**Kick-off: ceiling-mounted angiography C-arm with catheter table**

A hospital group is renewing its catheter labs. It runs the machines itself and its own technicians repair them, so wearing parts should be catalogue items that can be reached with the stand in place. We plan 100 sets a year, each working ten procedures a day for ten years.

What the labs need:
- Patient of 220 kg, plus 100 kg of resuscitation load, wherever the top stands.
- Stand travel of 1,800 mm along the table and 800 mm across, and 240° about the vertical.
- Beam angles of 160° one way and 100° the other round the patient, at 40°/s, and 40° each way from head to foot.
- Detector that draws back 250 mm.
- Table surface at 900 mm or lower, with 300 mm of lift. The top floats 1,200 mm along and 250 mm across, by hand, with under 50 N.
- Standard 25 × 10 mm accessory rails.
- All powered axes hold when power fails, and staff can then still move the patient by hand.
- Protective earthing to IEC 60601-1.

What is fixed:
- The ceiling steel lies 2,832 mm above the floor. It takes M12 in pairs 110 mm apart, every 590 mm along two lines 1,730 mm apart, and may carry 1,300 kg.
- Supply for motion and controls is 200 V, 5 kW. The generator, cooler and amplifiers stand in cabinets elsewhere.
- We buy the X-ray tube (39 kg), collimator (14 kg) and 30 × 40 cm flat panel (17 kg).

The cost aim is €90,000 a set without those three units and the cabinets.

We are a sheet-metal, welding and machining shop. There is no money for injection moulds for parts over 400 mm, and two fitters with a hoist install each set.

## Design

**A swinging C under a fixed ceiling**

I put the isocentre 1,065 mm above the floor, which leaves 1,767 mm to the ceiling steel. With the detector drawn back, the top corner of its lift swings at about 1,240 mm from the isocentre. That leaves 527 mm for the arm's head, a bearing, two carriages and the rails.

The vertical swivel axis goes through the isocentre. With the swivel above the holder instead, 1,340 mm away, a 15° turn would carry the beam 1,340 × sin 15° = 347 mm off the patient, and both carriages would have to chase it.

The arm is a quarter curve. Its inner face stays at least 1,279 mm from the isocentre, 39 mm outside the swing. A square-cornered arm round the same circle is 2R long against 1.57R, so 27% more steel hangs from the ceiling.

About 630 kg hang 0.8 m off the swivel axis: 630 × 9.81 × 0.8 = 4.9 kN m, an estimate until we weigh the parts. A crossed-roller ring of 410 mm takes this. Its worst inner screw sees 4 × 4,900 / (12 × 0.29) = 5.6 kN from the tilt and 0.5 kN from the weight, little for an M12.

The arm's core could be a steel casting or a weldment. At 100 a year the weldment suits our shop and the price, and needs no large pattern. It has 10 mm sides and 8 mm rolled webs in S355. At the cable window, where the back web loses 160 of its 344 mm, even the full moment gives 5 × 10⁶ × 61.5 / (9.8 × 10⁶) = 31 MPa.

The rails are 6063 extrusions, 5,500 mm long, with hard strips for the rollers. The cross beams are steel channels. A load roller there can see 8 kN, which bends the 10 mm lower flange to about 230 MPa. A roller on the rails' 12 mm aluminium flange sees about 6.4 kN: 6,400 × 48 / (100 × 12² / 6) = 128 MPa. Against a yield of about 170 MPa for 6063-T6 that is a thin margin, so it needs a load test. Over a patient, rails and beams both need a factor of four against breaking: thicker flanges and webs, to be worked out within the ceiling's 1,300 kg.

**Holding and turning the C**

The C is a hollow 6063 extrusion, 210 wide and 107 deep, rolled to an inner radius of 855 mm. Its section of 8,190 mm² over 2.83 m weighs 63 kg. The same section in steel weighs 182 kg, and the extra 119 kg would use up nearly all the ceiling margin and load the drives that move the C. Aluminium won't stand the rollers, so hardened stainless angles sit in milled seats on both flanks. Eight load rollers and four side rollers carry them.

For the slide I compare a curved rack with a toothed belt. The rack means at least 1.6 m of curved gear segments to cut and align. An AT10 × 32 belt lies in a slot in the C's back and is a catalogue spare. It is tensioned to 2,300 N, and the drive's peak adds 2,200 / 0.957 = 2,300 N. Even if one strand takes it all, 4,600 N stays under the belt's 5,000 N. But the belt alone holds the C over the patient, so a spring-applied brake in the holder must grip the C itself if it tears. A sensor on the C must trip it, because the motor's encoder wouldn't notice, and room for it beside the idlers, motor and leads must still be found.

The holder's body is sand-cast A356 with two 20 mm steel cheeks. Machining it from solid would turn most of the block into chips. Dowels locate the cheeks and take the C's weight. They are reamed through both parts together, so a damaged cheek means replacing the set.

Each powered joint has a servo with a spring-applied brake. Needs against ratings, with masses estimated:
- Long travel: 2% rolling drag on 1,000 kg plus 0.15 m/s² is 350 N, of 800 N.
- Cross travel: the same sum for 800 kg at 0.1 m/s² is 240 N, of 600 N.
- Swivel: 630 kg × 1.2² m², brought to 10°/s in 1 s, is 160 N m, of 600 N m.
- Rotation: 580 N m of imbalance plus about 110 N m to reach 50°/s in a second uses the whole 690 N m rating. The peak is 1,700 N m. The brake holds 300 × 108/20 = 1,620 N m.
- Slide: 260 kg × 9.81 × 0.25 m = 640 N m, of 900 N m. The motor's brake holds 104 × 0.957 / 0.0637 = 1,560 N m.
- Detector lift: 420 N, of 600 N, on a 16 × 5 ball screw with two profile rails.
- Detector and collimator turn: both sit on their axes, so their 15 N m has little more than friction and leads to overcome.

**A patient far out from one column**

The table carries a bought carbon-fibre top on two stacked slides, on a column that pivots at the floor. With the top right out, patient, resuscitation and top tilt the head by an estimated 7.9 kN m. Two rows of guide blocks, only 100 mm apart, turn that into 79 kN. On two rails a row has two blocks, at 40 kN each against a static rating of 57 kN. On four rails it is 20 kN each, so I use four size-25 roller rails. Their blocks and rails sit in milled grooves, which keep the load off the screws.

The lift is a Tr30 × 6 screw jack, which locks itself. It needs 5,900 N of its 7,000 N. The floats are moved by hand and held by spring-applied clamps; a tapered bolt locks the pivot. If the mains fail, a battery and a release button open all three: 8 + 8 + 12 = 28 W out of a nominal 29 Wh.

**Covers without big moulds**

The longest arm cover is over a metre, far above the mould limit. Twenty covers are therefore vacuum-formed in 3 mm ABS with about 3° of draft, on cheap one-sided tools. Most are split into halves or open at one side, and come off with the C in place. The detector's lid and the table's base cover are closed round their joints and stay on until these are taken apart. Only the console, lever box, frame caps and one small electronics cover are injection-moulded; the largest is 335 mm long. Column covers are folded sheet.

**Leads across moving joints**

One 94 mm hose brings the stand's leads from the cabinets, hung in U-loops of 300 mm radius from two trolleys. At the swivel and the table pivot I lace the leads into a band, wound like a clock spring, so the joint bends them and doesn't twist them. A straight bundle there would twist 135° each way in a few hundred millimetres. Through the holder the bundle runs free for 2.3 m, so 150° of rotation twists it by 65° a metre. Both carriages, arm, holder, C, table base and table head each have an earth stud with a lead of its own. The table's saddle and top have none.

**Putting it up and keeping it running**

The fitters join carriages and arm on the floor, clamp the rails to the ceiling and roll the stand in from the end. Then come the holder, the C turned into its rollers, the belt, tube, collimator and detector. Most of the stand's covers follow. The table goes up from its floor plate, with its covers in turn. Rollers, rings, guides, belt, servos and gearheads are all bought, so the hospital's technicians can order them.

**Against the brief**

- Patient load: met on paper. Column and guides carry 220 + 100 kg at full reach. A top rated for the patient alone would fall 100 kg short, so ours is ordered with its maker's rating for 320 kg at full reach. Where it leaves its frame, 165 kg of the patient at 0.65 m and 100 kg of resuscitation at 0.9 m make 1.9 kN m. Two 2 mm carbon skins, 43 mm apart, take this at 1.9 × 10⁶ / (43 × 900) = 49 MPa, where woven carbon laminate breaks at some 500 MPa. The maker's load test must prove it. The floor is still open: the tilt pulls about 4 × 7,900 / (4 × 0.456) = 17 kN on the most loaded of the four M16 anchors, and the hospital must tell us what its concrete bears before we choose them.
- Stand travel: met, 2,100 and 900 mm, and 270° of swivel.
- Beam angles: met, 180° and 120°, and 50° and 45°, but not with the detector drawn right back. Its lift's corner then swings at 1,240 mm, and near 180° the floor is 1,065 mm away. Standing 180 mm forward would leave almost no gap, so the controller keeps it 240 mm forward there: √(964² + 297²) = 1,009 mm leaves 56 mm. It also slows the C near the floor. Sensors on the lift's top, which must stop it short of a foot, are still missing: their place under the sloping cover and the speed at which they can stop the C are to be worked out. The 50°/s is to be tested, because acceleration takes the motor's whole rating, and so is 40°/s up to 160°, where the lift already nears the floor and the C must slow.
- Detector: met, 300 mm.
- Table: met, 802 mm at its lowest with the mattress, 360 mm of lift, floats of 1,350 and 300 mm. Hand force is to be tested.
- Accessory rails: met, 25 × 10 mm.
- Power failure: brakes or self-locking screws hold the axes; battery time is to be tested.
- Earthing: missed. The saddle and the tabletop still need earth leads of their own, and the detector's lift has only the earth core in its servo's lead. Each of the three needs a stud and lead of its own, and the lift a taller cable duct, because ten leads nearly fill the present one. The leads' way is to be worked out: one laid below the ten would rub on the edge of the lift's window at the top of its stroke.
- Ceiling fixing: the bolt pattern is met for the rails, but the hose's track and outlet, 1,300 mm to one side, need light fixings of their own. The load is 1,160 kg by estimate, without the thicker rails and beams and the brake on the C, and is to be weighed with them.
- Supply: 200 V motors rated 3,200 W at 80% efficiency plus 480 W at 24 V make 4.5 kW. Joint peaks together would pass 5 kW, so the controller limits their sum to it; to be tested.
- Ten years' duty: to be tested, above all the wound lead bands.
- Moulds: met, 335 mm.
- Repairs: partly missed. Most wearing parts are catalogue items, but pinions and tracks are our own, and slewing rings and the rollers of carriages and C can't be changed without taking part of the stand down. The pinions can be bought as stock gears with hardened teeth and bored; those of swivel and rotation must first be checked for their peaks of 1,500 / 0.21 = 7,100 N and 1,700 / 0.162 = 10,500 N at the teeth.
- Two fitters with a hoist: to be tested. Carriages and arm go up as one piece of about 600 kg by estimate.
- Cost: not costed; the parts list must be priced against the €90,000 before release. Formed covers, the welded arm and catalogue drives serve it.

Two weak spots remain. The hose outlet lies 4.7 m to the head side of the isocentre, so the room must be long, and the parked hose's last loop, about 2.3 m to that side, hangs to 1,605 mm above the floor. That is head height. With bends of 300 mm each further trolley would push the outlet out by 4 × 300 = 1,200 mm, and the last loop, which turns down from the rods at 2,469 mm and up again, can't hang above 2,469 − 600 − 47 = 1,822 mm. So the leads must be split between thinner hoses that bend more tightly, on more trolleys with shallower loops, and a spring balancer must hold up the last and lowest, which takes the swivel and cross travel. Their parking room and headroom are still to be worked out. Some sawn ends still need deburring by hand.

The model below doesn't have the thicker rails and beams, the brake on the C, the sensors on the lift's top, the three earth leads, the thinner hoses or the stock gears yet. All but the gears hold up its release. Can the hospital's technicians accept taking part of the stand down to change rings and rollers, and ordering tracks from us?

design.py (build123d, millimetres) builds the pieces and their assembly, and ends with product, the parts list, where each made piece names the folder of its shop programs. Its other words: bodies: what moves as one, the first standing still; joins: how the copies of a body hold; joints: a tree, each at 0 in the pose drawn; stops: copies that meet at the end of a range; couples: gears, screws, belts and cables; cables: drawn only; order: each copy with the way it comes from, and how far; show: about six seconds of the product at work; stands: false if it is held, hung or bolted down; mounted: what a wall, door or bench holds; carries: the load of its use; yearly: how many are made in a year; spec: the ratings, loads, sizes and flows of such a product; drives: what moves each axis; tools: tool points with their payload; tolerances: datums, sizes and fits that matter, by piece. Part 1 of 6:

FILE: design.py
"""Ceiling-mounted angiography C-arm with its catheter table."""

import math
from dataclasses import dataclass, replace
from functools import cache

from build123d import *


# ---------------------------------------------------------------- frames of the links
ISOCENTRE = 1065
CEILING = 2832
SWIVEL_ANGLE, ROTATION_ANGLE, SLIDE_ANGLE = 15, 33, 18
COLUMN_X = 1815
ROOM = Location()
ARM = Pos(0, 0, ISOCENTRE) * Rot(0, 0, -SWIVEL_ANGLE)  # x points from the holder to the isocentre
HOLDER = ARM * Rot(-ROTATION_ANGLE, 0, 0)
C_ARM = HOLDER * Rot(0, -SLIDE_ANGLE, 0)  # z is the beam
TABLE = Pos(COLUMN_X, 0, 0)
HALF_TURNS = [Rot(0, 0, a) for a in (0, 180)]

X, Y, Z = Vector(1, 0, 0), Vector(0, 1, 0), Vector(0, 0, 1)
CUT = Mode.SUBTRACT
BOTH = (-1, 1)
FAR = 3000  # longer than any cover
ALL = (-FAR, FAR)
WALL, DRAFT = 3, 3  # formed ABS covers
MOULD_DRAFT = 1.5
SEAM = 0.4  # half the gap between two covers
SHEET = 2  # folded covers
BACKLASH, LEAD_IN = 0.15, 0.8
EDGE_BREAK = 0.3  # on cut edges that a hand meets; undrawn where it is milled
DIE_CORNER = 1  # chamfer or radius on an extrusion's outer corners

# ---------------------------------------------------------------- sketches and features


def plan(z=0):
    """Sketch plane (x, y); it extrudes upward."""
    return Plane.XY.offset(z)


def side(y=0):
    """Sketch plane (x, z); it extrudes toward -y."""
    return Plane.XZ.offset(-y)


def end(x=0):
    """Sketch plane (y, z); it extrudes toward +x."""
    return Plane.YZ.offset(x)


def polar(r, angle, centre=(0, 0)):
    return centre[0] + r * math.cos(math.radians(angle)), centre[1] + r * math.sin(math.radians(angle))


def leg(r, other):
    """The second leg of a right triangle."""
    return math.sqrt(r * r - other * other)


def rect(u0, u1, v0, v1, r=0):
    return [(u0, v0, r), (u1, v0, r), (u1, v1, r), (u0, v1, r)]


def circle(d, u=0, v=0):
    return [(*polar(d / 2, a, (u, v)), 0, d / 2) for a in (0, 120, 240)]


def radial(r, angle, y=0, centre=(0, 0)):
    """A place on a circle in the plane (x, z), its z pointing outward and its x round the circle."""
    (x, z), (out_x, out_z) = polar(r, angle, centre), polar(1, angle)
    return Location(Plane((x, y, z), (out_z, 0, -out_x), (out_x, 0, out_z)))


def band(r0, r1, a0, a1, centre=(0, 0), r=0):
    """A sector of a ring, under 180 degrees."""
    return [(*polar(r0, a0, centre), r), (*polar(r1, a0, centre), r, r1), (*polar(r1, a1, centre), r), (*polar(r0, a1, centre), r, -r0)]


def set_in(corners, inset):
    """Anticlockwise corners moved inward, so that every side and rounding keeps that distance."""

    def inside(a, b, p):
        """How far p lies within the side from a to b, and the way inward there."""
        start, run = Vector(a[:2]), Vector(b[:2]) - Vector(a[:2])
        left = Z.cross(run).normalized()
        if not a[3]:
            return (p - start).dot(left), left
        sign = math.copysign(1, a[3])
        spoke = start + run / 2 + left * sign * leg(a[3], run.length / 2) - p
        return a[3] - sign * spoke.length, spoke.normalized() * sign

    moved = []
    for before, here, after in zip(corners[-1:] + corners[:-1], corners, corners[1:] + corners[:1]):
        p = Vector(here[:2])
        for _ in range(6):
            (d, m), (e, n) = inside(before, here, p), inside(here, after, p)
            turn = m.cross(n).Z
            p += (Z.cross(m) * (inset - e) - Z.cross(n) * (inset - d)) / turn
        moved.append((p.X, p.Y, *(r and r - math.copysign(inset, sign) for r, sign in ((here[2], turn), (here[3], 1)))))
    return moved


def outline(corners, plane=Plane.XY, inset=0):
    """A sketch through corners (u, v, corner radius, radius of the side that follows: + turns left, - right)."""
    corners = [(*c, 0, 0)[:4] for c in corners]
    if inset:
        corners = set_in(corners, inset)
    with BuildSketch(plane) as sketch:
        with BuildLine():
            for a, b in zip(corners, corners[1:] + corners[:1]):
                RadiusArc(a[:2], b[:2], -a[3]) if a[3] else Line(a[:2], b[:2])
        make_face()
        for u, v, r, _ in corners:
            if r:
                fillet(sketch.vertices().sort_by_distance((u, v, 0))[0], r)
    return sketch.sketch


def drafted(corners, rim, depth, inset=0, angle=DRAFT):
    """A prism on the plane rim whose sides lean in."""
    with BuildPart() as body:
        extrude(outline(corners, rim, inset), depth, dir=rim.z_dir)
        draft([f for f in body.faces() if abs(f.normal_at().dot(rim.z_dir)) < 0.5], rim, angle)
    return body.part


def block(x0, x1, y0, y1, z0, z1, r=0, mode=Mode.ADD):
    """A block with upright corners of radius r."""
    slab(rect(*sorted((x0, x1)), *sorted((y0, y1)), r), plan(min(z0, z1)), abs(z1 - z0), mode)


def rod(d, start, way, length, mode=Mode.ADD):
    with Locations(Plane(start, z_dir=way)):
        Cylinder(d / 2, length, align=(Align.CENTER, Align.CENTER, Align.MIN), mode=mode)


def spigot(d, start, way, length):
    """A rod with a lead-in on its far end."""
    r = d / 2
    profile = [(0, 0), (r, 0), (r, length - LEAD_IN), (r - LEAD_IN, length), (0, length)]
    add(revolve(outline(profile, Plane.XZ), Axis.Z, mode=Mode.PRIVATE).moved(Location(Plane(start, z_dir=way))))


def turned(profile, mode=Mode.ADD):
    """Corners (r, z) turned about the z axis."""
    revolve(outline(profile, Plane.XZ), Axis.Z, mode=mode)


def creases(part, rim):
    """The sharp edges of a body that do not reach down to the plane of its rim."""
    found = []
    for edge in part.edges():
        faces = [f for f in part.faces() if any(edge.is_same(e) for e in f.edges())]
        clear = all(rim.to_local_coords(edge @ t).Z > 1 for t in (0, 1))
        if clear and len(faces) == 2 and faces[0].normal_at(edge @ 0.5).get_angle(faces[1].normal_at(edge @ 0.5)) > 20:
            found.append(edge)
    return found


def pillow(corners, depth, edge, inset, rim=Plane.XZ, crown=None, angle=DRAFT):
    """A drafted body with a rounded edge, or the room inset within it. crown: (u, v, radius of the flat land, radius of the fall round it)."""
    top = depth - inset
    with BuildPart() as body:
        add(drafted(corners, rim, top + 20 * bool(crown), inset, angle))
        if crown:
            u, v, land, fall = crown
            drop = min(top + 5, 0.9 * (fall - inset))
            reach = land + leg(fall - inset, fall - inset - drop)
            roof = [(0, -9), (reach, -9), (reach, top - drop, 0, fall - inset), (land, top), (0, top)]
            centre = rim.from_local_coords((u, v, 0))
            revolve(outline(roof, Plane(centre, rim.x_dir, -rim.y_dir)), Axis(centre, rim.z_dir), mode=Mode.INTERSECT)
        fillet(creases(body.part, rim), edge - inset)
    return body.part


def desk(corners, rim, roof, edge, inset):
    """A body for a mould, under the sloping plane roof, or the room inset within it."""
    with BuildPart() as body:
        add(drafted(corners, rim, 80, inset, MOULD_DRAFT))
        split(bisect_by=roof.offset(-inset), keep=Keep.BOTTOM)
        fillet(creases(body.part, rim), edge - inset)
    return body.part


def flange(base, a, b, length, thickness=SHEET, radius=SHEET):
    """A square bend and the flange beyond it, on the edge a to b of an anticlockwise blank on the plane base; length is its outside height."""
    start, run = base.from_local_coords(a), base.from_local_coords(b) - base.from_local_coords(a)
    out = radius + thickness
    section = [(0, 0, 0, out), (out, out), (out, length), (radius, length), (radius, out, 0, -radius), (0, thickness)]
    extrude(outline(section, Plane(start, run.cross(base.z_dir), -run)), run.length, dir=run.normalized())


def tray(base, u0, u1, v0, v1, heights):
    """A folded tray by its outside sizes; heights of the flanges at v0, u1, v1 and u0, 0 for none."""
    low, right, high, left = (2 * SHEET * bool(h) for h in heights)
    blank = rect(u0 + left, u1 - right, v0 + low, v1 - high)
    extrude(outline(blank, base), SHEET, dir=base.z_dir)
    for a, b, height in zip(blank, blank[1:] + blank[:1], heights):
        if height:
            flange(base, a[:2], b[:2], height)


def slab(corners, plane, thickness, mode=Mode.ADD):
    extrude(outline(corners, plane), thickness, dir=plane.z_dir, mode=mode)


def pipe(points, bend, *diameters):
    """A rod, or with a second diameter a tube, along a line with rounded corners."""
    with BuildLine() as way:
        FilletPolyline(*points, radius=bend)
    for d, mode in zip(diameters, (Mode.ADD, CUT)):
        with BuildSketch(Plane(points[0], z_dir=Vector(points[1]) - Vector(points[0]))) as section:
            Circle(d / 2)
        sweep(section.sketch, way.line, mode=mode)


def gear_outline(module, teeth, plane):
    """Involute teeth of 20 degrees, one of them centred on +x."""
    pitch = module * teeth / 2
    base, tip, root = pitch * math.cos(math.radians(20)), pitch + module, pitch - 1.25 * module
    roll = lambda r: math.sqrt(max(r * r / base**2 - 1, 0))
    involute = lambda r: roll(r) - math.atan(roll(r))
    half = lambda r: math.degrees((math.pi * module / 2 - BACKLASH) / (2 * pitch) + involute(pitch) - involute(r))
    flank = [max(base, root), pitch, tip]
    with BuildLine() as tooth:
        for hand in BOTH:
            ThreePointArc(*[polar(r, hand * half(r)) for r in flank])
            if base > root:
                Line(polar(root, hand * half(root)), polar(base, hand * half(base)))
        RadiusArc(polar(tip, -half(tip)), polar(tip, half(tip)), -tip)
        Line(polar(root, half(root)), polar(root, 360 / teeth - half(root)))
    with BuildSketch(plane) as sketch:
        add(Face(Wire([edge.rotate(Axis.Z, 360 * k / teeth) for k in range(teeth) for edge in tooth.edges()])))
    return sketch.sketch


@dataclass(frozen=True)
class Cover:
    """A formed cover: the skin of form(0) over form(WALL), drawn from the plane rim. Outlines are in that plane's (u, v)."""

    form: object
    rim: Plane
    box: tuple = (*ALL, *ALL, *ALL)  # the straight trim
    cuts: tuple = ()  # outlines of what is cut off through the whole depth
    windows: tuple = ()  # outlines of openings in the face
    notches: tuple = ()  # (outline, depth) of openings in the rim
    scoops: tuple = ()  # (u, v, radius) of half-round openings in a wall that runs along v


def shell(cover):
    add(cover.form(0))
    add(cover.form(WALL), mode=CUT)
    block(*cover.box, mode=Mode.INTERSECT)
    for corners, depth in (*((c, FAR) for c in (*cover.cuts, *cover.windows)), *cover.notches):
        slab(corners, cover.rim.offset(-1), depth + 1, CUT)
    for u, v, r in cover.scoops:
        rod(2 * r, cover.rim.from_local_coords((u - 30, v)), cover.rim.x_dir, 60, CUT)


def near_half(x=ALL, z=ALL):
    return (*x, -FAR, -SEAM, *z)


# ---------------------------------------------------------------- screws and other threaded parts
PITCH = {3: 0.5, 4: 0.7, 5: 0.8, 6: 1, 8: 1.25, 10: 1.5, 12: 1.75, 16: 1, 18: 1, 20: 1.5, 22: 1.5}  # fine from M16
CLEAR = {3: 3.4, 4: 4.5, 5: 5.5, 6: 6.6, 8: 9, 10: 11, 12: 13.5, 16: 16.5, 22: 22.5}  # ISO 273 up to M12
CAP_HEAD = {3: 5.5, 4: 7, 5: 8.5, 6: 10, 8: 13, 10: 16, 12: 18}  # ISO 4762
COUNTERBORE = {3: 6.5, 4: 8.2, 5: 9.8, 6: 11.2, 8: 14.5, 10: 17.5, 12: 20.5}
DRILL_POINT = math.tan(math.radians(20))


@dataclass(frozen=True)
class Screws:
    """Like threaded parts. Each place is the middle of the face that bears on the work, z pointing out of it; grip is what the shank passes before its thread begins."""

    name: str
    kind: str
    d: int
    length: float
    grip: float
    places: list
    frame: Location = None
    sunk: float = 0
    height: float = 0  # of a post, a buffer or a stop pin

    def on(self, *places):
        """The same pattern at each of these places."""
        return replace(self, places=product_of(places, self.places))

    def seen_from(self, place):
        return self.on(place.inverse())

    def called(self, name, frame):
        return replace(self, name=name, frame=frame)


def spots(way, points):
    return [Location(Plane(p, z_dir=way)) for p in points]


def bolt_circle(count, d, z, first=0):
    return [Pos(*polar(d / 2, first + 360 * k / count), z) for k in range(count)]


def product_of(outer, inner):
    return [a * b for a in outer for b in inner]


def row(count, pitch, middle=0):
    return [middle + (k - (count - 1) / 2) * pitch for k in range(count)]


def posts(name, height, places, frame, d=5):
    """Hexagon spacers with a stud, which carry a cover or a board."""
    return Screws(name, "post", d, 2 * d - 2 * (d > 3), 0, places, frame, height=height)


def on_posts(name, spacers, grip=WALL):
    places = [p * Pos(0, 0, spacers.height + grip) for p in spacers.places]
    return Screws(name, "button", spacers.d, 2 * spacers.d, grip, places, spacers.frame)


def bore(places, profile):
    """Cuts the hole whose (r, z) profile is given at each place."""
    cutter = revolve(outline([(0, profile[0][1]), *profile, *([(0, profile[-1][1])] if profile[-1][0] else [])], Plane.XZ), Axis.Z, mode=Mode.PRIVATE)
    with Locations(*places):
        add(cutter, mode=CUT)


def clearance(*sets, over=1):
    for s in sets:
        r, seat = CLEAR[s.d] / 2, COUNTERBORE.get(s.d, 0) / 2
        bore(s.places, [*([(seat, s.sunk + over), (seat, 0), (r, 0)] if s.sunk else [(r, over)]), (r, -s.grip - over)])


def tapped(*sets, wall=0):
    """Threaded holes: blind, with the drill's point, or through a wall of that thickness."""
    for s in sets:
        r, core, pitch = s.d / 2, (s.d - PITCH[s.d]) / 2, PITCH[s.d]
        thread, drilled = -s.length - 2 * pitch, -s.length - 4 * pitch
        bottom = [(r, -s.grip - wall - 1)] if wall else [(r, thread), (core, thread), (core, drilled), (0, drilled - core * DRILL_POINT)]
        bore(s.places, [(r, 1 - s.grip), *bottom])


def threads(*sets):
    """The tapped holes of a bought part, for product."""
    ends = [(s, (p * Pos(0, 0, -s.grip)).position, (p * Pos(0, 0, -s.length - 2 * PITCH[s.d])).position) for s in sets for p in s.places]
    return [{"male": False, "d": s.d, "pitch": PITCH[s.d], "from": list(a), "to": list(b)} for s, a, b in ends]


# ---------------------------------------------------------------- sizes of the units that the joints share
PLAY = 0.05  # between the moving and the fixed part of a bought unit
PLATE = 20  # structural plates
ROLLER_D, ROLLER_WIDTH, SIDE_ROLLER_D, SIDE_ROLLER_WIDTH = 52, 24, 22, 12
GUIDE_HALF, GUIDE_LOW, GUIDE_HIGH = 25, 18, 42  # the block that carries a side roller
BUFFER_D, BUFFER_LENGTH = {6: 16, 8: 30}, 20  # rubber buffers, by their stud
STOP_D = {5: 10, 6: 16, 8: 16, 12: 26, 20: 32}  # hardened stop pins, by their stud
CLINCH = {4: (5.4, 7.9), 5: (6.4, 8.7)}  # shank and body
GROMMET_LIP = 2
PANEL_NUT, INSERT_D, INSERT_LENGTH = 5, 5, 8  # height; an M4 heat-set insert
BOARD_LENGTH, BOARD_WIDTH, BOARD_THICKNESS, BOARD_HOLE_INSET, BOARD_LIFT = 100, 60, 1.6, 4, 8
BOARD_SOCKETS = dict(zip(("trunk", "input 1", "input 2", "input 3", "output 1", "output 2", "console", "stop 1", "stop 2"), ((x, 0) for x in row(9, 10))))
BOARD_SOCKETS |= {use: BOARD_SOCKETS[spare] for use, spare in (("battery", "input 3"), ("release", "stop 1"), ("scales", "stop 2"))}  # on the table's board
CONSOLE_SOCKETS = {"lead": (-29, 23), "stick 1": (-6, 23), "stick 2": (13, 23), "stick 3": (32, 23), "grip": (-32, -23), "keys": (-12, -23), "lever box": (20, -23), "stop": (-14, -11)}
SOCKET_SERIES = {"scales": "PH", "battery": "VH", "keys": "PH"}  # the rest are JST XH: no lead fits a socket of its board that has another pin-out
BOARD_HOLES = [(a * (BOARD_LENGTH / 2 - BOARD_HOLE_INSET), b * (BOARD_WIDTH / 2 - BOARD_HOLE_INSET)) for a in BOTH for b in BOTH]


def board_posts(name, seat, frame):
    return posts(name, BOARD_LIFT, [seat * Pos(u, v) for u, v in BOARD_HOLES], frame, 3)


def panel_nuts(*sets):
    return [p * Pos(0, 0, -s.grip - PANEL_NUT) for s in sets for p in s.places]


def inserts(*sets):
    return [p * Pos(0, 0, -s.grip) for s in sets for p in s.places]


def clinch_nuts(screws, thickness):
    """On the far face of a sheet of that thickness."""
    return [p * Pos(0, 0, -screws.grip - thickness) * Rot(180, 0, 0) for p in screws.places]


def clinch_holes(screws, thickness):
    r = CLINCH[screws.d][0] / 2
    bore(clinch_nuts(screws, thickness), [(r, 1), (r, -thickness - 1)])


def sensor(name, place, frame, kind="sensor"):
    """An M18 barrel whose face lies flush with the far side of a plate."""
    return Screws(name, kind, 18, PLATE, 0, [place], frame)


def earth(name, point, way, frame):
    return Screws(name + " earth stud", "earth", 6, 10, 0, spots(way, [point]), frame, height=14)


@dataclass(frozen=True)
class Grommet:
    """A rubber sleeve in a cable hole; its lip lies on z = 0."""

    hole: float
    bore: float
    length: float


@dataclass(frozen=True)
class Gearmotor:
    """Its mounting face is z = 0 and its shaft points up; an angled one has its motor along +x."""

    box: float
    depth: float
    motor: float
    motor_length: float
    shaft: float
    shaft_length: float
    pilot: float
    bolt: int
    holes: tuple
    angled: bool = False
    flange: float = 12

    def screws(self, name, place, frame):
        points = [(a * self.holes[0], b * self.holes[1], -self.flange) for a in BOTH for b in BOTH]
        return Screws(name, "cap", self.bolt, 20 if self.bolt < 6 else 30, self.flange, spots(-Z, points), frame).on(place)

    @property
    def plug(self):
        """Where the motor's leads end."""
        along = self.motor_length - 30
        return Vector(self.box / 2 + along, -0.7 * self.motor, -self.depth / 2) if self.angled else Vector(0, 0.7 * self.motor, -self.depth - along)


TRAVEL_MOTOR = Gearmotor(80, 95, 60, 160, 20, 82, 60, 6, (36, 36))
SWIVEL_MOTOR = Gearmotor(100, 90, 60, 160, 32, 47, 70, 8, (38, 60), True)
ROTATION_MOTOR = Gearmotor(110, 110, 80, 195, 32, 47, 70, 8, (42, 65), True)  # its overhung shaft sees 112 MPa at the peak
SLIDE_MOTOR = Gearmotor(90, 80, 60, 150, 32, 45, 0, 8, (32, 32), True, 0)
TURN_MOTOR = Gearmotor(38, 50, 36, 70, 10, 33, 36, 4, (24, 14), flange=8)
KEY = {10: (3, 1.4), 20: (6, 2.8), 32: (10, 3.3)}  # DIN 6885: width, and depth in the hub


@dataclass(frozen=True)
class Pinion:
    """Hub and teeth lie along the motor's shaft, in the motor's coordinates."""

    module: float
    teeth: int
    bore: int
    hub: float
    start: float
    shoulder: float
    tip: float

    @property
    def radius(self):
        return self.module * self.teeth / 2

    def set_screw(self, name, place, frame):
        d, key_top = 4 if self.bore < 12 else 6, self.bore / 2 + KEY[self.bore][1] - 0.3
        return Screws(name, "set", d, d, 0, spots(X, [(key_top + d, 0, self.start + d + 2)]), frame).on(place)


RACK_PINION = Pinion(2, 22, 20, 36, 26, 64, 82)
RING_PINION = Pinion(3, 20, 32, 52, 4, 21, 47)
TURN_PINION = Pinion(1.5, 20, 10, 23, 4, 21, 33)


@dataclass(frozen=True)
class Ring:
    """A crossed-roller slewing ring. Its tapped inner ring is screwed to a face at z = 0, its outer ring to a face at -height.

    Each stands so deep in a seat that is milled after welding, and is centred there on the diameter at which the rings part.
    """

    bore: float
    split: float
    outside: float
    height: float
    bolt: int
    inner_circle: float
    outer_circle: float
    count: int
    teeth: int = 0
    pinion: Pinion = None
    engagement: float = 1.3  # of the outer screws, in diameters; more in aluminium
    seat: float = 2

    def inner_screws(self, name="", place=ROOM, frame=None, sunk=0):
        grip = PLATE - sunk - self.seat
        length = 5 * round((grip + 1.7 * self.bolt) / 5)
        return Screws(name, "cap", self.bolt, length, grip, bolt_circle(self.count, self.inner_circle, PLATE - sunk, 180 / self.count), frame, sunk).on(place)

    def outer_screws(self, name="", place=ROOM, frame=None):
        sunk = self.bolt + 1
        grip = self.height + self.seat - 1 - sunk
        length = 5 * round((grip + self.engagement * self.bolt) / 5)
        return Screws(name, "cap", self.bolt, length, grip, bolt_circle(self.count, self.outer_circle, -1 - sunk, 180 / self.count), frame, sunk).on(place)

    def inner_seat(self, place):
        """The middle of the face, z pointing out of it, and the seat's two diameters."""
        return place * Rot(180, 0, 0), self.bore - 8, self.split + PLAY

    def outer_seat(self, place):
        return place * Pos(0, 0, -self.height), self.split + PLAY, self.outside + 6

    @property
    def centres(self):
        return self.pinion.module * self.teeth / 2 + self.pinion.radius

    def motor_place(self, angle, spin):
        """The gearmotor stands on the far side of the plate, at that angle."""
        return Pos(*polar(self.centres, angle), PLATE) * Rot(0, 0, spin) * Rot(180, 0, 0)

    def pinion_place(self, angle, turned_by=0):
        """The same, with a gap of the pinion facing a tooth of the ring."""
        return self.motor_place(angle, angle + 180 + (180 + (angle - turned_by) * self.teeth) / self.pinion.teeth)


SWIVEL_RING = Ring(250, 330, 410, 45, 12, 290, 372, 12, 140, RING_PINION)
ROTATION_RING = Ring(160, 232, 306, 40, 10, 192, 272, 12, 108, RING_PINION, 2)
TURN_RING = Ring(80, 130, 180, 27, 5, 102, 158, 6, 132, TURN_PINION, 2, 0)
PIVOT_RING = Ring(250, 330, 410, 45, 12, 290, 372, 8, engagement=1)


def ring_seat(ring, place, inside, outside):
    with BuildSketch(Plane(place)) as seat:
        Circle(outside / 2)
        Circle(inside / 2, mode=CUT)
    extrude(seat.sketch, -ring.seat, dir=Plane(place).z_dir, mode=CUT)


LEAD_D, CLIP_PITCH = 11, 20  # a clip squeezes a lead of this size, and thinner ones where they are sleeved or bundled to it; clips stand so far apart along a lead


def clips(places, frame):
    """Cable clamps with a stud; the lead runs along x of a place."""
    return Screws("Lead clip", "clip", 5, 8, 0, places, frame, height=LEAD_D)


@dataclass(frozen=True)
class Wrap:
    """Leads laced one above the other into a band, which lies round a joint's axis like a clock spring: the joint bends them, and doesn't twist them. Its outer end is on +x."""

    leads: tuple  # of each: its diameter, its place outward and upward in the band, and the radius of its bend out of the joint's axis
    inner: float  # radius at the inner clips
    outer: float
    angle: int  # from clips to clips, as drawn
    swell: float = 1  # under 1 the band is longer, for a joint that winds it up further than it unwinds it


@dataclass(frozen=True)
class Guide:
    """A profile rail along x, its foot on z = 0. A flanged block is screwed from the rail's side, and its rail is tapped from below.

    Rails are sold with holes every 60; at a pitch of 120 every second one is left empty and undrawn
    """

    width: float
    rail_height: float
    height: float
    block_length: float
    block_width: float
    holes: tuple
    bolt: int
    length: float
    pitch: float
    flanged: bool = True

    def rail_screws(self, name="", frame=None, grip=10, sunk=0):
        along = row(int((self.length - 20) // self.pitch) + 1, self.pitch)
        if self.flanged:
            return Screws(name, "cap", self.bolt, 5 * round((grip + 9) / 5), grip, spots(-Z, [(x, 0, -grip) for x in along]), frame, sunk)
        return Screws(name, "cap", self.bolt, 20, 10, [Pos(x, 0, 10) for x in along], frame, self.rail_height - 10)

    def block_screws(self, name="", frame=None, grip=10, sunk=0):
        way, z = (-Z, self.height - 10) if self.flanged else (Z, self.height + grip)
        points = [(a * self.holes[0], b * self.holes[1], z) for a in BOTH for b in BOTH]
        return Screws(name, "cap", self.bolt, 20 if self.flanged else 16, grip, spots(way, points), frame, sunk)


def guide_screws(name, places, frame):
    """Through the plate into a side roller's block, in the frame of a track: y = 0 is the plate's face."""
    return Screws(name, "cap", 8, 25, 11, spots(-Y, [(a * 16, -11, (GUIDE_LOW + GUIDE_HIGH) / 2) for a in BOTH]), frame, 9).on(*places)


def side_rollers(name, reach, places, frame):
    return Screws(name, "side roller", 10, GUIDE_HIGH - GUIDE_LOW, 0, spots(-Z, [(0, reach - SIDE_ROLLER_D / 2, GUIDE_LOW)]), frame).on(*places)


def rollers(name, places, frame):
    """Each has an eccentric, set and locked through its stud's end: it takes up the track's tolerance and sets the drive's mesh."""
    return Screws(name, "roller", 20, PLATE, 0, places, frame)


# ---------------------------------------------------------------- rails and carriages (frame ROOM)
# A track's frame: x along the channel, y = 0 on the face of the plate that runs in front of it, z = 0 on its lower running face.
MOUTH, WEB, WEB_WALL = 4, 64, 10
RAIL_LENGTH, RAIL_X, RAIL_Y, RAIL_Z = 5500, 20, 826, 2724
STRIP, STRIP_Y = 4, (7, 37)  # the hard strip that the load rollers run on
# In a rail it is captive in a groove and pinned in its middle, so that it is free to grow; in a cross beam it is bonded and pinned three times
STRIP_PLAY, STRIP_LIP, STRIP_PIN_D, STRIP_PIN_LENGTH = 0.2, 2.5, 4.5, 14
RAIL_PINS, BEAM_PINS = ([Pos(x, 29) for x in row(count, 700)] for count in (1, 3))
RAIL_BOTTOM, RAIL_ROOF, RAIL_TOP = -16, 68, 88
CLAMP_PITCH, CLAMP_COUNT, CLAMP_LENGTH, CLAMP_WIDTH = 590, 9, 80, 150
CLAMP_THICKNESS = 20
LONG_TRAVEL, CROSS_RANGE = 2100, (-450, 450)
CARRIAGE_X, CARRIAGE_HALF, CARRIAGE_Z, LIP = (-668, 818), 920, 2657, 29
TRUCK_TOP, WINDOW_HALF = 2800, 415
BEAM_HEIGHT, BEAM_END = 100, 15
BEAM_GAP = BEAM_HEIGHT - 2 * WEB_WALL
BEAM_HALF = RAIL_Y - PLATE - BEAM_END
DECK_HALF, DECK_Z, CHEEK_TOP = (WINDOW_HALF - MOUTH, 326), 2635, 2754
PAN_HALF, PAN_DROP, PAN_HEIGHT = (430, 331), 32, 49
RACK_WIDTH, RACK_HEIGHT, LONG_RACK_TEETH, CROSS_RACK_TEETH = 20, 20, 348, 160
RACK_PITCH = math.pi * RACK_PINION.module

FAR_TRACK, NEAR_TRACK = (Pos(0, 0, RAIL_Z) * Rot(0, 0, a) * Pos(0, RAIL_Y) for a in (0, 180))
RIGHT_TRACK, LEFT_TRACK = (Pos(0, 0, CARRIAGE_Z + WEB_WALL) * Rot(0, 0, a) * Pos(0, DECK_HALF[0]) for a in (-90, 90))
RAIL_PLACES = [Pos(RAIL_X, 0) * track for track in (FAR_TRACK, NEAR_TRACK)]
LONG_TRACKS = [(FAR_TRACK, 1), (NEAR_TRACK, -1)]  # with the sign of the room's x along them
CROSS_TRACKS = [(RIGHT_TRACK, -1), (LEFT_TRACK, 1)]
BEAM_STRIPS = [track * Pos(0, 0, STRIP) for track, _ in CROSS_TRACKS]


def in_tracks(tracks, stations):
    return [track * Pos(sign * s, 0) for track, sign in tracks for s in stations]


def roller_places(tracks, load, counter, floor, roof):
    """Load rollers run on the strip, counter rollers under the channel's roof."""
    pairs = ((load, floor + ROLLER_D / 2), (counter, roof - ROLLER_D / 2 - PLAY))
    return [p * Pos(0, 0, z) * Rot(-90, 0, 0) for stations, z in pairs for p in in_tracks(tracks, stations)]


def drive_place(track, along, roof):
    return track * Pos(along, -PLATE, roof - RACK_HEIGHT + RACK_PINION.module - RACK_PINION.radius) * Rot(-90, 0, 90)


def rack_screws(name, teeth):
    along = row(int(teeth * RACK_PITCH // 300) + 1, 300)
    return Screws(name, "cap", 6, 30, RACK_WIDTH, spots(-Y, [(x, WEB - RACK_WIDTH, -8) for x in along]), ROOM)


CLAMP_PLACES = [Pos(x, (MOUTH + WEB + WEB_WALL) / 2, RAIL_TOP) for x in row(CLAMP_COUNT, CLAMP_PITCH)]
CLAMP_HOLES = Screws("Rail clamp screw", "cap", 10, 25, 9, [Pos(a * 22, 0, 9) for a in BOTH], ROOM, 11)
CLAMP_SCREWS = CLAMP_HOLES.on(*CLAMP_PLACES).on(*RAIL_PLACES)
LONG_GUIDES_X, LONG_PINION_X, CROSS_GUIDE_Y, CROSS_PINION_Y = (-636, 786), 630, 296, 80
STOP_FACE = (LONG_GUIDES_X[1] - LONG_GUIDES_X[0] + LONG_TRAVEL) / 2 + GUIDE_HALF + BUFFER_LENGTH
STOP_LENGTH, STOP_Z = 60, (GUIDE_LOW + GUIDE_HIGH) / 2
LONG_RANGE = tuple(row(2, LONG_TRAVEL, RAIL_X - sum(LONG_GUIDES_X) / 2))
STOP_PLACES = [Pos(0, 0, STOP_Z) * Rot(0, a, 0) * Pos(STOP_FACE, 0) for a in (0, 180)]
STOP_HOLES = Screws("End stop screw", "cap", 10, 50, 40, spots(-Y, [(x, WEB - 40, 0) for x in (22, 46)]), ROOM, 11)
STOP_BUFFER = Screws("Long buffer", "buffer", 8, 8, 0, spots(-X, [(0, 38, 0)]), ROOM, height=BUFFER_LENGTH)
END_STOP_SCREWS, LONG_BUFFERS = (s.on(*STOP_PLACES).on(*RAIL_PLACES) for s in (STOP_HOLES, STOP_BUFFER))

LONG_GUIDE_PLACES, CROSS_GUIDE_PLACES = in_tracks(LONG_TRACKS, LONG_GUIDES_X), in_tracks(CROSS_TRACKS, (-CROSS_GUIDE_Y, CROSS_GUIDE_Y))
LONG_ROLLERS = rollers("Long roller", roller_places(LONG_TRACKS, (-582, 725), (-330, 330), 0, RAIL_ROOF), ROOM)
CROSS_ROLLERS = rollers("Cross roller", roller_places(CROSS_TRACKS, (-236, 236), (-172, 172), STRIP, BEAM_GAP), ROOM)
LONG_GUIDE_SCREWS, CROSS_GUIDE_SCREWS = guide_screws("Long guide screw", LONG_GUIDE_PLACES, ROOM), guide_screws("Cross guide screw", CROSS_GUIDE_PLACES, ROOM)
LONG_SIDE_ROLLERS, CROSS_SIDE_ROLLERS = side_rollers("Long side roller", WEB, LONG_GUIDE_PLACES, ROOM), side_rollers("Cross side roller", WEB, CROSS_GUIDE_PLACES, ROOM)

LONG_DRIVE, CROSS_DRIVE = drive_place(NEAR_TRACK, -LONG_PINION_X, RAIL_ROOF), drive_place(RIGHT_TRACK, -CROSS_PINION_Y, BEAM_GAP)
LONG_PINION, CROSS_PINION = LONG_DRIVE * Rot(0, 0, 180), CROSS_DRIVE * Rot(0, 0, 180)  # a tooth points up into a gap of the rack
LONG_RACK = NEAR_TRACK * Pos(-LONG_PINION_X - round(sum(LONG_RANGE) / 2 / RACK_PITCH) * RACK_PITCH, 0, RAIL_ROOF)
CROSS_RACK = RIGHT_TRACK * Pos(-CROSS_PINION_Y, 0, BEAM_GAP)
LONG_RACK_SCREWS, CROSS_RACK_SCREWS = rack_screws("Long rack screw", LONG_RACK_TEETH).on(LONG_RACK), rack_screws("Cross rack screw", CROSS_RACK_TEETH).on(CROSS_RACK)
LONG_MOTOR_SCREWS, CROSS_MOTOR_SCREWS = TRAVEL_MOTOR.screws("Long motor screw", LONG_DRIVE, ROOM), TRAVEL_MOTOR.screws("Cross motor screw", CROSS_DRIVE, ROOM)
LONG_SET_SCREW, CROSS_SET_SCREW = RACK_PINION.set_screw("Long set screw", LONG_PINION, ROOM), RACK_PINION.set_screw("Cross set screw", CROSS_PINION, ROOM)

# A sensor meets a cam half a cam's length before each buffer; the rest is run at a crawl. A cam stands on z = 0, y as in its track.
CAM_LENGTH, CAM_Y, CAM_HEIGHT, LONG_SENSOR_X, CROSS_SENSOR_Y = 60, (3, 43), 20, 770, -60
BEAM_TOP = BEAM_GAP + WEB_WALL
LONG_SENSOR = sensor("Long limit sensor", NEAR_TRACK * Pos(-LONG_SENSOR_X, -PLATE, RAIL_BOTTOM - CAM_HEIGHT / 2) * Rot(90, 0, 0), ROOM)
CROSS_SENSOR = sensor("Cross limit sensor", RIGHT_TRACK * Pos(-CROSS_SENSOR_Y, -PLATE, BEAM_TOP + CAM_HEIGHT / 2) * Rot(90, 0, 0), ROOM)
LONG_CAMS = [NEAR_TRACK * Pos(-LONG_SENSOR_X - limit, 0, RAIL_BOTTOM) * Rot(0, 180, 0) for limit in LONG_RANGE]
CROSS_CAMS = [RIGHT_TRACK * Pos(-CROSS_SENSOR_Y - limit, 0, BEAM_TOP) for limit in CROSS_RANGE]
CAM_HOLES = Screws("", "cap", 5, 20, 11, [Pos(a * 18, 33, 11) for a in BOTH], ROOM, CAM_HEIGHT - 11)
LONG_CAM_SCREWS, CROSS_CAM_SCREWS = CAM_HOLES.on(*LONG_CAMS).called("Long cam screw", ROOM), CAM_HOLES.on(*CROSS_CAMS).called("Cross cam screw", ROOM)
LUG_TOP, TOW_ARM, CHAIN_X, CHAIN_HEIGHT = 2790, (30, 8), 565, 22  # the arm tows the energy chain to the long carriage
TRUCK_EARTH, DECK_EARTH = earth("Truck", (690, PLATE - RAIL_Y, 2700), Y, ROOM), earth("Deck", (-230, 0, DECK_Z + PLATE), Z, ROOM)

# The end plate of a cross beam has x = 0 in its middle, so that one shape serves both ends.
BEAM_END_WIDTH = 140
BEAM_END_PLACES = [track * Pos(a * (BEAM_HALF + BEAM_END / 2), 0) for track, _ in CROSS_TRACKS for a in BOTH]
BEAM_HOLES = Screws("Beam screw", "cap", 12, 35, BEAM_END, [p for a in BOTH for p in spots(X * -a, [(a * BEAM_HALF, y, z) for y in (95, 127) for z in (10, 70)])], ROOM)
CROSS_BUFFER = Screws("Cross buffer", "buffer", 8, 8, 0, [p for a in BOTH for p in spots(X * -a, [(a * BEAM_HALF, 34, STOP_Z)])], ROOM, height=BUFFER_LENGTH)
BEAM_SCREWS, CROSS_BUFFERS = (s.on(RIGHT_TRACK, LEFT_TRACK) for s in (BEAM_HOLES, CROSS_BUFFER))


def panel_screws(name, points):
    return Screws(name, "button", 5, 10, SHEET, spots(-Z, [(x, y, CARRIAGE_Z - SHEET) for x, y in points]), ROOM)


TRUCK_Y = RAIL_Y - PLATE / 2
BEAM_PANEL_SCREWS = panel_screws("Panel screw", [(a * (WINDOW_HALF + 40), y) for a in BOTH for y in row(3, 600)])
TRUCK_PANEL_SCREWS = panel_screws("Panel screw", [(x, a * TRUCK_Y) for a in BOTH for x in (CARRIAGE_X[0] + 40, -300, 300, CARRIAGE_X[1] - 110)])
CARRIAGE_PANEL_SCREWS = replace(BEAM_PANEL_SCREWS, places=BEAM_PANEL_SCREWS.places + TRUCK_PANEL_SCREWS.places)
PAN_POSTS = posts("Pan post", PAN_DROP, spots(-Z, [(a * 370, b * y, DECK_Z) for b in BOTH for a in BOTH for y in (50, 280)]), ROOM)
PAN_SCREWS = on_posts("Pan screw", PAN_POSTS, SHEET)
CARRIAGE_BOARD = Pos(-270, -120, DECK_Z + PLATE) * Rot(0, 0, 180)
CARRIAGE_BOARD_POSTS = board_posts("Carriage board post", CARRIAGE_BOARD, ROOM)
CARRIAGE_BOARD_SCREWS = on_posts("Carriage board screw", CARRIAGE_BOARD_POSTS, BOARD_THICKNESS)

SWIVEL_SEAT = Pos(0, 0, DECK_Z)
SWIVEL_DRIVE = SWIVEL_SEAT * SWIVEL_RING.motor_place(90, 180)
SWIVEL_PINION = SWIVEL_SEAT * SWIVEL_RING.pinion_place(90, -SWIVEL_ANGLE)
SWIVEL_INNER_SCREWS = SWIVEL_RING.inner_screws("Swivel deck screw", SWIVEL_SEAT, ROOM)
SWIVEL_MOTOR_SCREWS = SWIVEL_MOTOR.screws("Swivel motor screw", SWIVEL_DRIVE, ROOM)
SWIVEL_SET_SCREW = RING_PINION.set_screw("Swivel set screw", SWIVEL_PINION, ROOM)
SWIVEL_SENSOR = sensor("Swivel tooth sensor", SWIVEL_SEAT * Pos(*polar(SWIVEL_RING.centres - RING_PINION.radius, 225), PLATE), ROOM, "tooth sensor")
SWIVEL_SWING, SWIVEL_STOP_R = 135, 106
# The hose hangs in flat U-loops from two trolleys beside the far rail. The second trolley travels as far as the long carriage, the first half as far, each between
# two stops in the track. They are drawn parked: their buffer bars keep the loop between them from closing, and a tow rope keeps it from going taut
FESTOON_Y, FESTOON_SIDE, FESTOON_WALL, FESTOON_END = 1300, 40, 2.5, 10
HOSE_BEND, LOOP_DEPTH, LAST_LOOP_DEPTH = 300, 900, 1050  # the last loop leads to the rods, and takes the swivel and the cross travel
TROLLEY_LENGTH, TROLLEY_HOSE_Z, TROLLEY_PARK, TROLLEY_PITCH = 120, CEILING - 130, -2600, 4 * HOSE_BEND
TROLLEY_FLARE, TROLLEY_WALL, BUFFER_BAR, BUFFER_BAR_Z, TOW_ROPE_D, TOW_EYE = 40, 4, 24, CEILING - 56, 4, 60
TROLLEYS_X, TROLLEY_RANGES = (TROLLEY_PARK - TROLLEY_PITCH, TROLLEY_PARK), ((0, LONG_TRAVEL / 2), (0, LONG_TRAVEL))
TROLLEYS = [Pos(x, FESTOON_Y, CEILING) * turn for x, turn in zip(TROLLEYS_X, HALF_TURNS)]
TROLLEY_RUNS = [(x - TROLLEY_LENGTH / 2, x + travel + TROLLEY_LENGTH / 2) for x, (_, travel) in zip(TROLLEYS_X, TROLLEY_RANGES)]
FESTOON_X = (TROLLEY_RUNS[0][0] - FESTOON_END, TROLLEY_RUNS[1][1] + FESTOON_END)
TOW_ROPE_LENGTH = LONG_TRAVEL / 2 + 2 * TOW_EYE
OUTLET, OUTLET_HEIGHT = Vector(TROLLEYS_X[0] - 3 * HOSE_BEND, FESTOON_Y, CEILING), 50

# ---------------------------------------------------------------- support arm (frame ARM)
ARC = (70, 0)  # centre of the arm's curve
ARM_FRONT_R, ARM_SEAM_R, ARM_BACK_R, ARM_HALF, ARM_EDGE = 1372, 1468, 1516, 200, 24
FOOT_FRONT, FOOT_BOTTOM, FOOT_CORNER = -1279, -220, 105
BACK_COVER_END, BACK_OPENING = -250, 113
REAR_HALF, REAR_TOP, REAR_BOTTOM, REAR_BACK = 176, 800, -195, -1548
DOME_R, DOME_BOTTOM, DOME_TOP = 293, 1376, 1532
BOX_FRONT, BOX_HALF, BOX_TOP, BOX_WALL = -790, 110, 1478, 3
CORE_FRONT_R, CORE_BACK_R, CORE_HALF, CORE_SIDE, CORE_WEB = 1390, 1495, 172, 10, 8
FRONT_WEB_R, FRONT_WEB_SPAN, BACK_WEB_R, BACK_WEB_SPAN = 1394, (89.4, 167), 1483, (97, 158)
ARM_SIDES, BOX_SIDES = ([Pos(0, y) for y in (half, -half - t)] for half, t in ((CORE_HALF, CORE_SIDE), (BOX_HALF - BOX_WALL, BOX_WALL)))
WEB_WINDOW = (112, 123, 80)  # from, to, half width
HEAD_D, HEAD_THICKNESS, HEAD_BORE = 480, 25, 150
HEAD_TOP = DECK_Z - SWIVEL_RING.height - ISOCENTRE
FOOT_PLATE_X, FOOT_PLATE_Z = -1340, (-196, 300)
ROTATION_RANGE, ROTATION_STOPS_R = (-180, 120), (62, 65)  # the fixed stop pin, and the one that turns
BRACKET_WIDTH, BRACKET_THICKNESS, BRACKET_EAR = 80, 3, 36
HOSE_D, HOSE_DROP, ROD_D, ROD_LENGTHS, PIVOT_X = 94, 84, 20, (386, 700), -885
KNUCKLE_D, KNUCKLE_HEIGHT, BUSH_FLANGE, BUSH_D, ROD_SWING, KNUCKLE_PIN_R = 56, 42, 2, 18, 100, 20
HOSE_LINER, HOSE_COLLAR, FOOT_GROMMET, CHEEK_GROMMET = Grommet(103, 96, 10), Grommet(103, HOSE_D, 10), Grommet(84, 78, PLATE), Grommet(78, 73, PLATE)
RING_THICKNESS = HOSE_LINER.length


def on_arm(r, x=None, z=None):
    """The point of the arm's curve of radius r at that x or z."""
    return (x, leg(r, x - ARC[0])) if z is None else (ARC[0] - leg(r, z), z)


def arm_posts(name, r, angles):
    points = [(a, polar(r, angle, ARC)) for a in BOTH for angle in angles]
    return posts(name, ARM_HALF - WALL - CORE_HALF - CORE_SIDE, [spots(Y * a, [(x, a * (CORE_HALF + CORE_SIDE), z)])[0] for a, (x, z) in points], ARM)


ARM_SHELL_POSTS, BACK_COVER_POSTS = arm_posts("Arm shell post", 1432, (101, 140, 180)), arm_posts("Back cover post", 1479, (106, 143, 180))
ARM_SHELL_SCREWS, BACK_COVER_SCREWS = on_posts("Arm shell screw", ARM_SHELL_POSTS), on_posts("Back cover screw", BACK_COVER_POSTS)
DOME_POSTS = posts("Dome post", FRONT_WEB_R - DOME_BOTTOM - WALL, spots(-Z, [(ARC[0], y, FRONT_WEB_R) for y in row(2, 200)]), ARM)
DOME_SCREWS = on_posts("Dome screw", DOME_POSTS)
SWIVEL_OUTER = Pos(0, 0, DECK_Z - ISOCENTRE)
SWIVEL_OUTER_SCREWS = SWIVEL_RING.outer_screws("Swivel head screw", SWIVEL_OUTER, ARM)
SWIVEL_STOP = Screws("Swivel stop pin", "stop", 20, 24, 0, [Pos(-SWIVEL_STOP_R, 0, HEAD_TOP)], ARM, height=SWIVEL_RING.height + PLATE - 2)

# The six leads to the carriages cross the swivel as a spiral band on the front web, under the head plate. Four clips hold its outer end to the arm's far side, and four
# its inner end to a second tow arm, which hangs from the deck's tongue through the head plate's bore
HANGER_X, HANGER_Z, HANGER_TONGUE, BAND_PITCH, CLIP_STAGGER = 51, 1408, 40, 14, 8
SWIVEL_LEADS = (*((9, 0, k * BAND_PITCH, 66 - k * BAND_PITCH) for k in range(3)), (7, 0, 3 * BAND_PITCH - 2, 26), *((4, 2 * a, 3 * BAND_PITCH + 3, 20) for a in BOTH))
SWIVEL_WRAP = Wrap(SWIVEL_LEADS, HANGER_X + LEAD_D + 0.5, CORE_HALF - LEAD_D, 810 - SWIVEL_ANGLE)
SWIVEL_BAND = Pos(0, 0, HANGER_Z + CLIP_STAGGER) * Rot(0, 0, 90)
TOW_ARM_TIP, HANGER = Pos(CHAIN_X + 15, CROSS_SENSOR_Y, LUG_TOP + TOW_ARM[1]) * Rot(0, 0, 180), Location(Plane((HANGER_X, 0, ISOCENTRE + HANGER_Z), Z, X))
TOW_ARM_CLIPS = clips([Pos(CLIP_STAGGER + k * BAND_PITCH, CLIP_STAGGER * (-1) ** k) * Rot(0, 0, 90) for k in range(4)], ROOM)
ARM_CLIPS = clips(TOW_ARM_CLIPS.on(Location(Plane((0, CORE_HALF, HANGER_Z), Z, -Y))).places, ARM)

ROTATION_SEAT = Location(Plane((FOOT_PLATE_X, 0, 0), Z, -X))  # its x points up
ROTATION_DRIVE = ROTATION_SEAT * ROTATION_RING.motor_place(0, 0)
ROTATION_PINION = ROTATION_SEAT * ROTATION_RING.pinion_place(0, ROTATION_ANGLE)
ROTATION_INNER_SCREWS = ROTATION_RING.inner_screws("Rotation foot screw", ROTATION_SEAT, ARM)
ROTATION_MOTOR_SCREWS = ROTATION_MOTOR.screws("Rotation motor screw", ROTATION_DRIVE, ARM)
ROTATION_SET_SCREW = RING_PINION.set_screw("Rotation set screw", ROTATION_PINION, ARM)
ROTATION_SENSOR = sensor("Rotation tooth sensor", ROTATION_SEAT * Pos(RING_PINION.radius - ROTATION_RING.centres, 0, PLATE), ARM, "tooth sensor")
FOOT_STOP = Screws("Foot stop pin", "stop", 20, PLATE, 0, [ROTATION_SEAT * Pos(*polar(-ROTATION_STOPS_R[0], -sum(ROTATION_RANGE) / 2)) * Rot(180, 0, 0)], ARM, height=ROTATION_RING.height - 4)
ARM_EARTH = earth("Arm", (FOOT_PLATE_X - PLATE, 140, 60), -X, ARM)

# A rear bracket lies on z = 0 of its place, its ears pointing away from the arm.
REAR_BRACKETS = [Location(Plane((FOOT_PLATE_X - PLATE - 100, 0, -62), Z, -X)), radial(BACK_WEB_R + CORE_WEB + 35, 156, 0, ARC)]
LOW_BRACKET_POSTS, HIGH_BRACKET_POSTS = (posts(name, h, [place * Pos(0, a * 100, -h) for a in BOTH], ARM) for name, h, place in zip(("Low bracket post", "High bracket post"), (100, 35), REAR_BRACKETS))
BRACKET_HOLES = Screws("Rear bracket screw", "button", 5, 10, BRACKET_THICKNESS, [Pos(0, a * 100, BRACKET_THICKNESS) for a in BOTH], ARM)
EAR_HOLES = Screws("Rear cover screw", "button", 5, 10, WALL, [spots(Y * a, [(0, a * REAR_HALF, 22)])[0] for a in BOTH], ARM)
BRACKET_SCREWS, REAR_COVER_SCREWS = BRACKET_HOLES.on(*REAR_BRACKETS), EAR_HOLES.on(*REAR_BRACKETS)
BRACKET_BOARD = Pos(0, 0, BRACKET_THICKNESS) * Rot(0, 0, 90)
ARM_BOARD = REAR_BRACKETS[0] * BRACKET_BOARD
ARM_BOARD_POSTS = board_posts("Arm board post", ARM_BOARD, ARM)
ARM_BOARD_SCREWS = on_posts("Arm board screw", ARM_BOARD_POSTS, BOARD_THICKNESS)
STOP_BUTTONS = Screws("Stop button", "stop button", 16, 36, WALL, [spots(Y * a, [(-1432, a * REAR_HALF, 420)])[0] for a in BOTH], ARM)

# Hose support: a knuckle stands on z = 0 of its place; the stop pin and its slot lie toward +x.
STUB_Z = BOX_TOP + ROD_D / 2
ROD_Z = (STUB_Z - KNUCKLE_HEIGHT - BUSH_FLANGE, STUB_Z)
PIVOTS = (PIVOT_X, PIVOT_X - ROD_LENGTHS[0])
TAPPED_KNUCKLES = [Pos(PIVOTS[0], 0, STUB_Z + KNUCKLE_HEIGHT / 2) * Rot(180, 0, 0), Pos(PIVOTS[1], 0, ROD_Z[0] - KNUCKLE_HEIGHT / 2)]
BORED_KNUCKLES = [Pos(PIVOTS[0], 0, ROD_Z[0] + KNUCKLE_HEIGHT / 2) * Rot(180, 0, 0), Pos(PIVOTS[1], 0, ROD_Z[1] - KNUCKLE_HEIGHT / 2)]
KNUCKLE_PIN = Pos(KNUCKLE_PIN_R, 0, KNUCKLE_HEIGHT + BUSH_FLANGE + 6 - 24)
STUB_START = -560
STUB_LENGTH = STUB_START - PIVOT_X - KNUCKLE_D / 2
PIVOT_HOLE = Screws("", "shoulder", 12, 18, 0, [Pos(0, 0, KNUCKLE_HEIGHT)], ARM, height=KNUCKLE_HEIGHT + BUSH_FLANGE + 1)
PIVOT_SCREWS = [PIVOT_HOLE.on(place).called(name, ARM) for name, place in zip(("First pivot screw", "Second pivot screw"), TAPPED_KNUCKLES)]
HOSE_RINGS = [Pos(x, 0, z) for x, z in ((PIVOTS[1] + 42, ROD_Z[0]), (PIVOTS[1] - 350, ROD_Z[1]), (PIVOTS[1] - 688, ROD_Z[1]))]
HOSE_LINERS = [ring * Pos(RING_THICKNESS / 2, 0, -HOSE_DROP) * Rot(0, 90, 0) for ring in HOSE_RINGS]
BOX_MOUTH = Pos(BOX_FRONT, 0, ROD_Z[0] - HOSE_DROP) * Rot(0, -90, 0)

# ---------------------------------------------------------------- holder (frame HOLDER)
C_INNER, C_OUTER, C_HALF = 855, 962, 105
SADDLE_SPAN, SADDLE_INNER, SADDLE_OUTER = (152.7, 194), 868, 1135
DRUM_REAR, DRUM_FRONT, DRUM_BOTTOM, DRUM_TOP, DRUM_HALF = -1261, -1052, -240, 282, 186
CHEEK_Y, CHEEK_BACK = 110, -1195
SADDLE_HALF = CHEEK_Y + PLATE + WALL
HUB_X = FOOT_PLATE_X + ROTATION_RING.height
HUB_D, HUB_THICKNESS, HUB_BORE = ROTATION_RING.outside, 36, 94
BODY_FRONT, BODY_HALF_HEIGHT, BODY_POCKET, CAST_DRAFT = -1080, 128, (84, 108), 1.5
TRACK_R, TRACK_WALL, TRACK_DEPTH, TRACK_BED = (874, 950), 4, 29, 0.15
# Each track is two ground angles in a milled seat, bedded in epoxy against its walls and screwed to its floor; the gap between their feet takes the tolerance
TRACK_FEET = (934, 935)
TRACK_REACH = CHEEK_Y - (C_HALF - TRACK_DEPTH + TRACK_WALL)
BELT_WIDTH, BELT_THICKNESS, SLOT_WIDTH, SLOT_DEPTH = 32, 4.5, 36, 8
BELT_R = C_OUTER - SLOT_DEPTH + BELT_THICKNESS
# Omega drive: one open AT10 x 32 belt lies teeth inward in the C's slot, clamped at both ends. In the holder it passes under two flat idlers, whose eccentrics
# tension it to 2300 N, and round the pulley. Of the 17 teeth in mesh 12 count: they bear 2820 N, against 660 N of weight and 2300 N at peak
BELT_PITCH, BELT_BACK, BELT_CORD = 10, 2, 0.9  # its back, and its steel cords within it, from the teeth's root
PULLEY = Pinion(BELT_PITCH / math.pi, 40, SLIDE_MOTOR.shaft, 52, 0.5, 12, 48)
PULLEY_X, PULLEY_D, PULLEY_FLANGE_D, PULLEY_FLANGE = -1030, 2 * (PULLEY.radius - BELT_CORD), 132, 1.5
IDLER_D, IDLER_ANGLE, IDLER_ECCENTRIC, IDLER_RACE_D = 120, 7.4, 5, 40
IDLER_CENTRES = [polar(BELT_R + BELT_BACK + 3 * PLAY + IDLER_D / 2, 180 + a * IDLER_ANGLE) for a in BOTH]
IDLER_BAR_X, IDLER_BAR_FACE, IDLER_BAR_HALF = (-1035, -989), -20, 160
SLIDE_SWING = (-50, 45)
ELBOW_D, ELBOW_BORE, ELBOW_BEND, ELBOW_EAR = 102, 94, 78, 6
ELBOW_WAY = [(-1010, SADDLE_HALF, 135), (-1010, 250, 135), (-912, 250, 135)]
# The stay holds the hose so far out that the tube's inlet passes beside it at the end of the slide.
STAY_RING, STAY_D, STAY_BEND, STAY_PLATE, STAY_LUG = Vector(-820, 365, -70), 16, 32, 6, polar(69, 230)
STAY_Y = SADDLE_HALF + STAY_PLATE + STAY_D / 2
STAY_WAY = [Vector(-985, STAY_Y, -160), Vector(-860, STAY_Y, -210), STAY_RING + (*STAY_LUG, -47), STAY_RING + STAY_LUG]

ROTATION_OUTER_SCREWS = ROTATION_RING.outer_screws("Rotation hub screw", ROTATION_SEAT, HOLDER)
ROTATION_STOP = Screws("Rotation stop pin", "stop", 12, 22, 0, [ROTATION_SEAT * Pos(ROTATION_STOPS_R[1], 0, -ROTATION_RING.height)], HOLDER, height=18)


def on_cheeks(points, y, inward=False):
    return [spots(Y * (-a if inward else a), [(x, a * y, z)])[0] for a in BOTH for x, z in points]


ROLLER_R = (TRACK_R[0] + TRACK_WALL + ROLLER_D / 2, TRACK_R[1] - TRACK_WALL - ROLLER_D / 2 - PLAY)
C_ROLLERS = rollers("C roller", on_cheeks([polar(ROLLER_R[k], a) for k, a in ((0, 158), (1, 161.8), (1, 184.2), (0, 188))], CHEEK_Y, True), HOLDER)
C_GUIDE_PLACES = [radial(TRACK_R[1] - 14, angle, a * CHEEK_Y) * Rot(0, 180, 0) * Rot(0, 0, 90 + 90 * a) for a in BOTH for angle in (166.5, 179.5)]
C_GUIDE_SCREWS, C_SIDE_ROLLERS = guide_screws("C guide screw", C_GUIDE_PLACES, HOLDER), side_rollers("C side roller", TRACK_REACH, C_GUIDE_PLACES, HOLDER)
# These side rollers are set back on the bench. With the C in place, two jack screws push each block from outside until its roller bears, and its two screws lock it.
C_GUIDE_JACKS = Screws("C guide jack", "set", 6, PLATE, 0, spots(-Y, [(0, -PLATE, z) for z in row(2, 14, (GUIDE_LOW + GUIDE_HIGH) / 2)]), HOLDER).on(*C_GUIDE_PLACES)
CHEEK_SCREWS_X, CHEEK_SCREW_PITCH = (CHEEK_BACK + 20, BODY_FRONT - 22), 90
CHEEK_SCREWS = Screws("Cheek screw", "cap", 10, 25, 9, on_cheeks([(x, z) for x in CHEEK_SCREWS_X for z in row(3, CHEEK_SCREW_PITCH)], CHEEK_Y + 9), HOLDER, 11)
# Two dowels locate each cheek on the body and take the C's weight in shear. Cheek and body are screwed together, reamed undersize as one, and stay a set;
# the cheek's holes are then opened to H7, so that the body keeps the dowels
DOWEL_D, DOWEL_LENGTH, DOWEL_OVERSIZE, DOWEL_SEAT_D, DOWEL_SEAT_DEPTH = 12, 40, 0.015, 11.98, 22
CHEEK_DOWELS = on_cheeks([(sum(CHEEK_SCREWS_X) / 2, z) for z in row(2, 2 * CHEEK_SCREW_PITCH)], CHEEK_Y + PLATE)
HOLDER_COVER_SCREWS = Screws("Holder cover screw", "button", 5, 12, WALL, on_cheeks([polar(985, 157.5), polar(1005, 184)], SADDLE_HALF), HOLDER)
ELBOW_SCREWS = Screws("Elbow screw", "button", 5, 20, WALL + ELBOW_EAR, spots(Y, [(x, SADDLE_HALF + ELBOW_EAR, z) for x, z in ((-998, 201), (-1012, 66))]), HOLDER)
STAY_SCREWS = Screws("Stay screw", "button", 6, 20, WALL + STAY_PLATE, spots(Y, [(x, SADDLE_HALF + STAY_PLATE, -125) for x in (-1000, -950)]), HOLDER)
SLIDE_MOTOR_PLACE = Location(Plane((PULLEY_X, CHEEK_Y - SLIDE_MOTOR.depth, 0), -Z, -Y))
SLIDE_MOTOR_SCREWS = Screws("Slide motor screw", "cap", 8, 25, 11, spots(-Z, [(a * 32, b * 32, -SLIDE_MOTOR.depth - 11) for a in BOTH for b in BOTH]), HOLDER, 9).on(SLIDE_MOTOR_PLACE)
SLIDE_SET_SCREW = PULLEY.set_screw("Slide set screw", SLIDE_MOTOR_PLACE, HOLDER)
# An idler's stud lies beside its wheel's axis, along the C and away from the pulley, so that the eccentric swings the wheel clear of the C
IDLER_PLACES = [Pos(x, IDLER_BAR_FACE, z) * Rot(0, 90 * a - a * IDLER_ANGLE, 0) * Rot(-90, 0, 0) for a, (x, z) in zip(BOTH, IDLER_CENTRES)]
IDLER_STUDS = Screws("", "roller", 20, 30, 0, [place * Pos(IDLER_ECCENTRIC, 0) for place in IDLER_PLACES], HOLDER)
IDLER_BAR_SCREWS = Screws("Idler bar screw", "cap", 10, 30, 9, spots(-Y, [(sum(IDLER_BAR_X) / 2, -CHEEK_Y - 9, z) for z in row(3, 110)]), HOLDER, 11)
HOLDER_EARTH = earth("Holder", (-985, CHEEK_Y, 255), -Y, HOLDER)
CHEEK_MOUTH = Pos(ELBOW_WAY[0][0], CHEEK_Y, ELBOW_WAY[0][2]) * Rot(90, 0, 0)
STAY_LINER = replace(HOSE_LINER, length=STAY_PLATE)
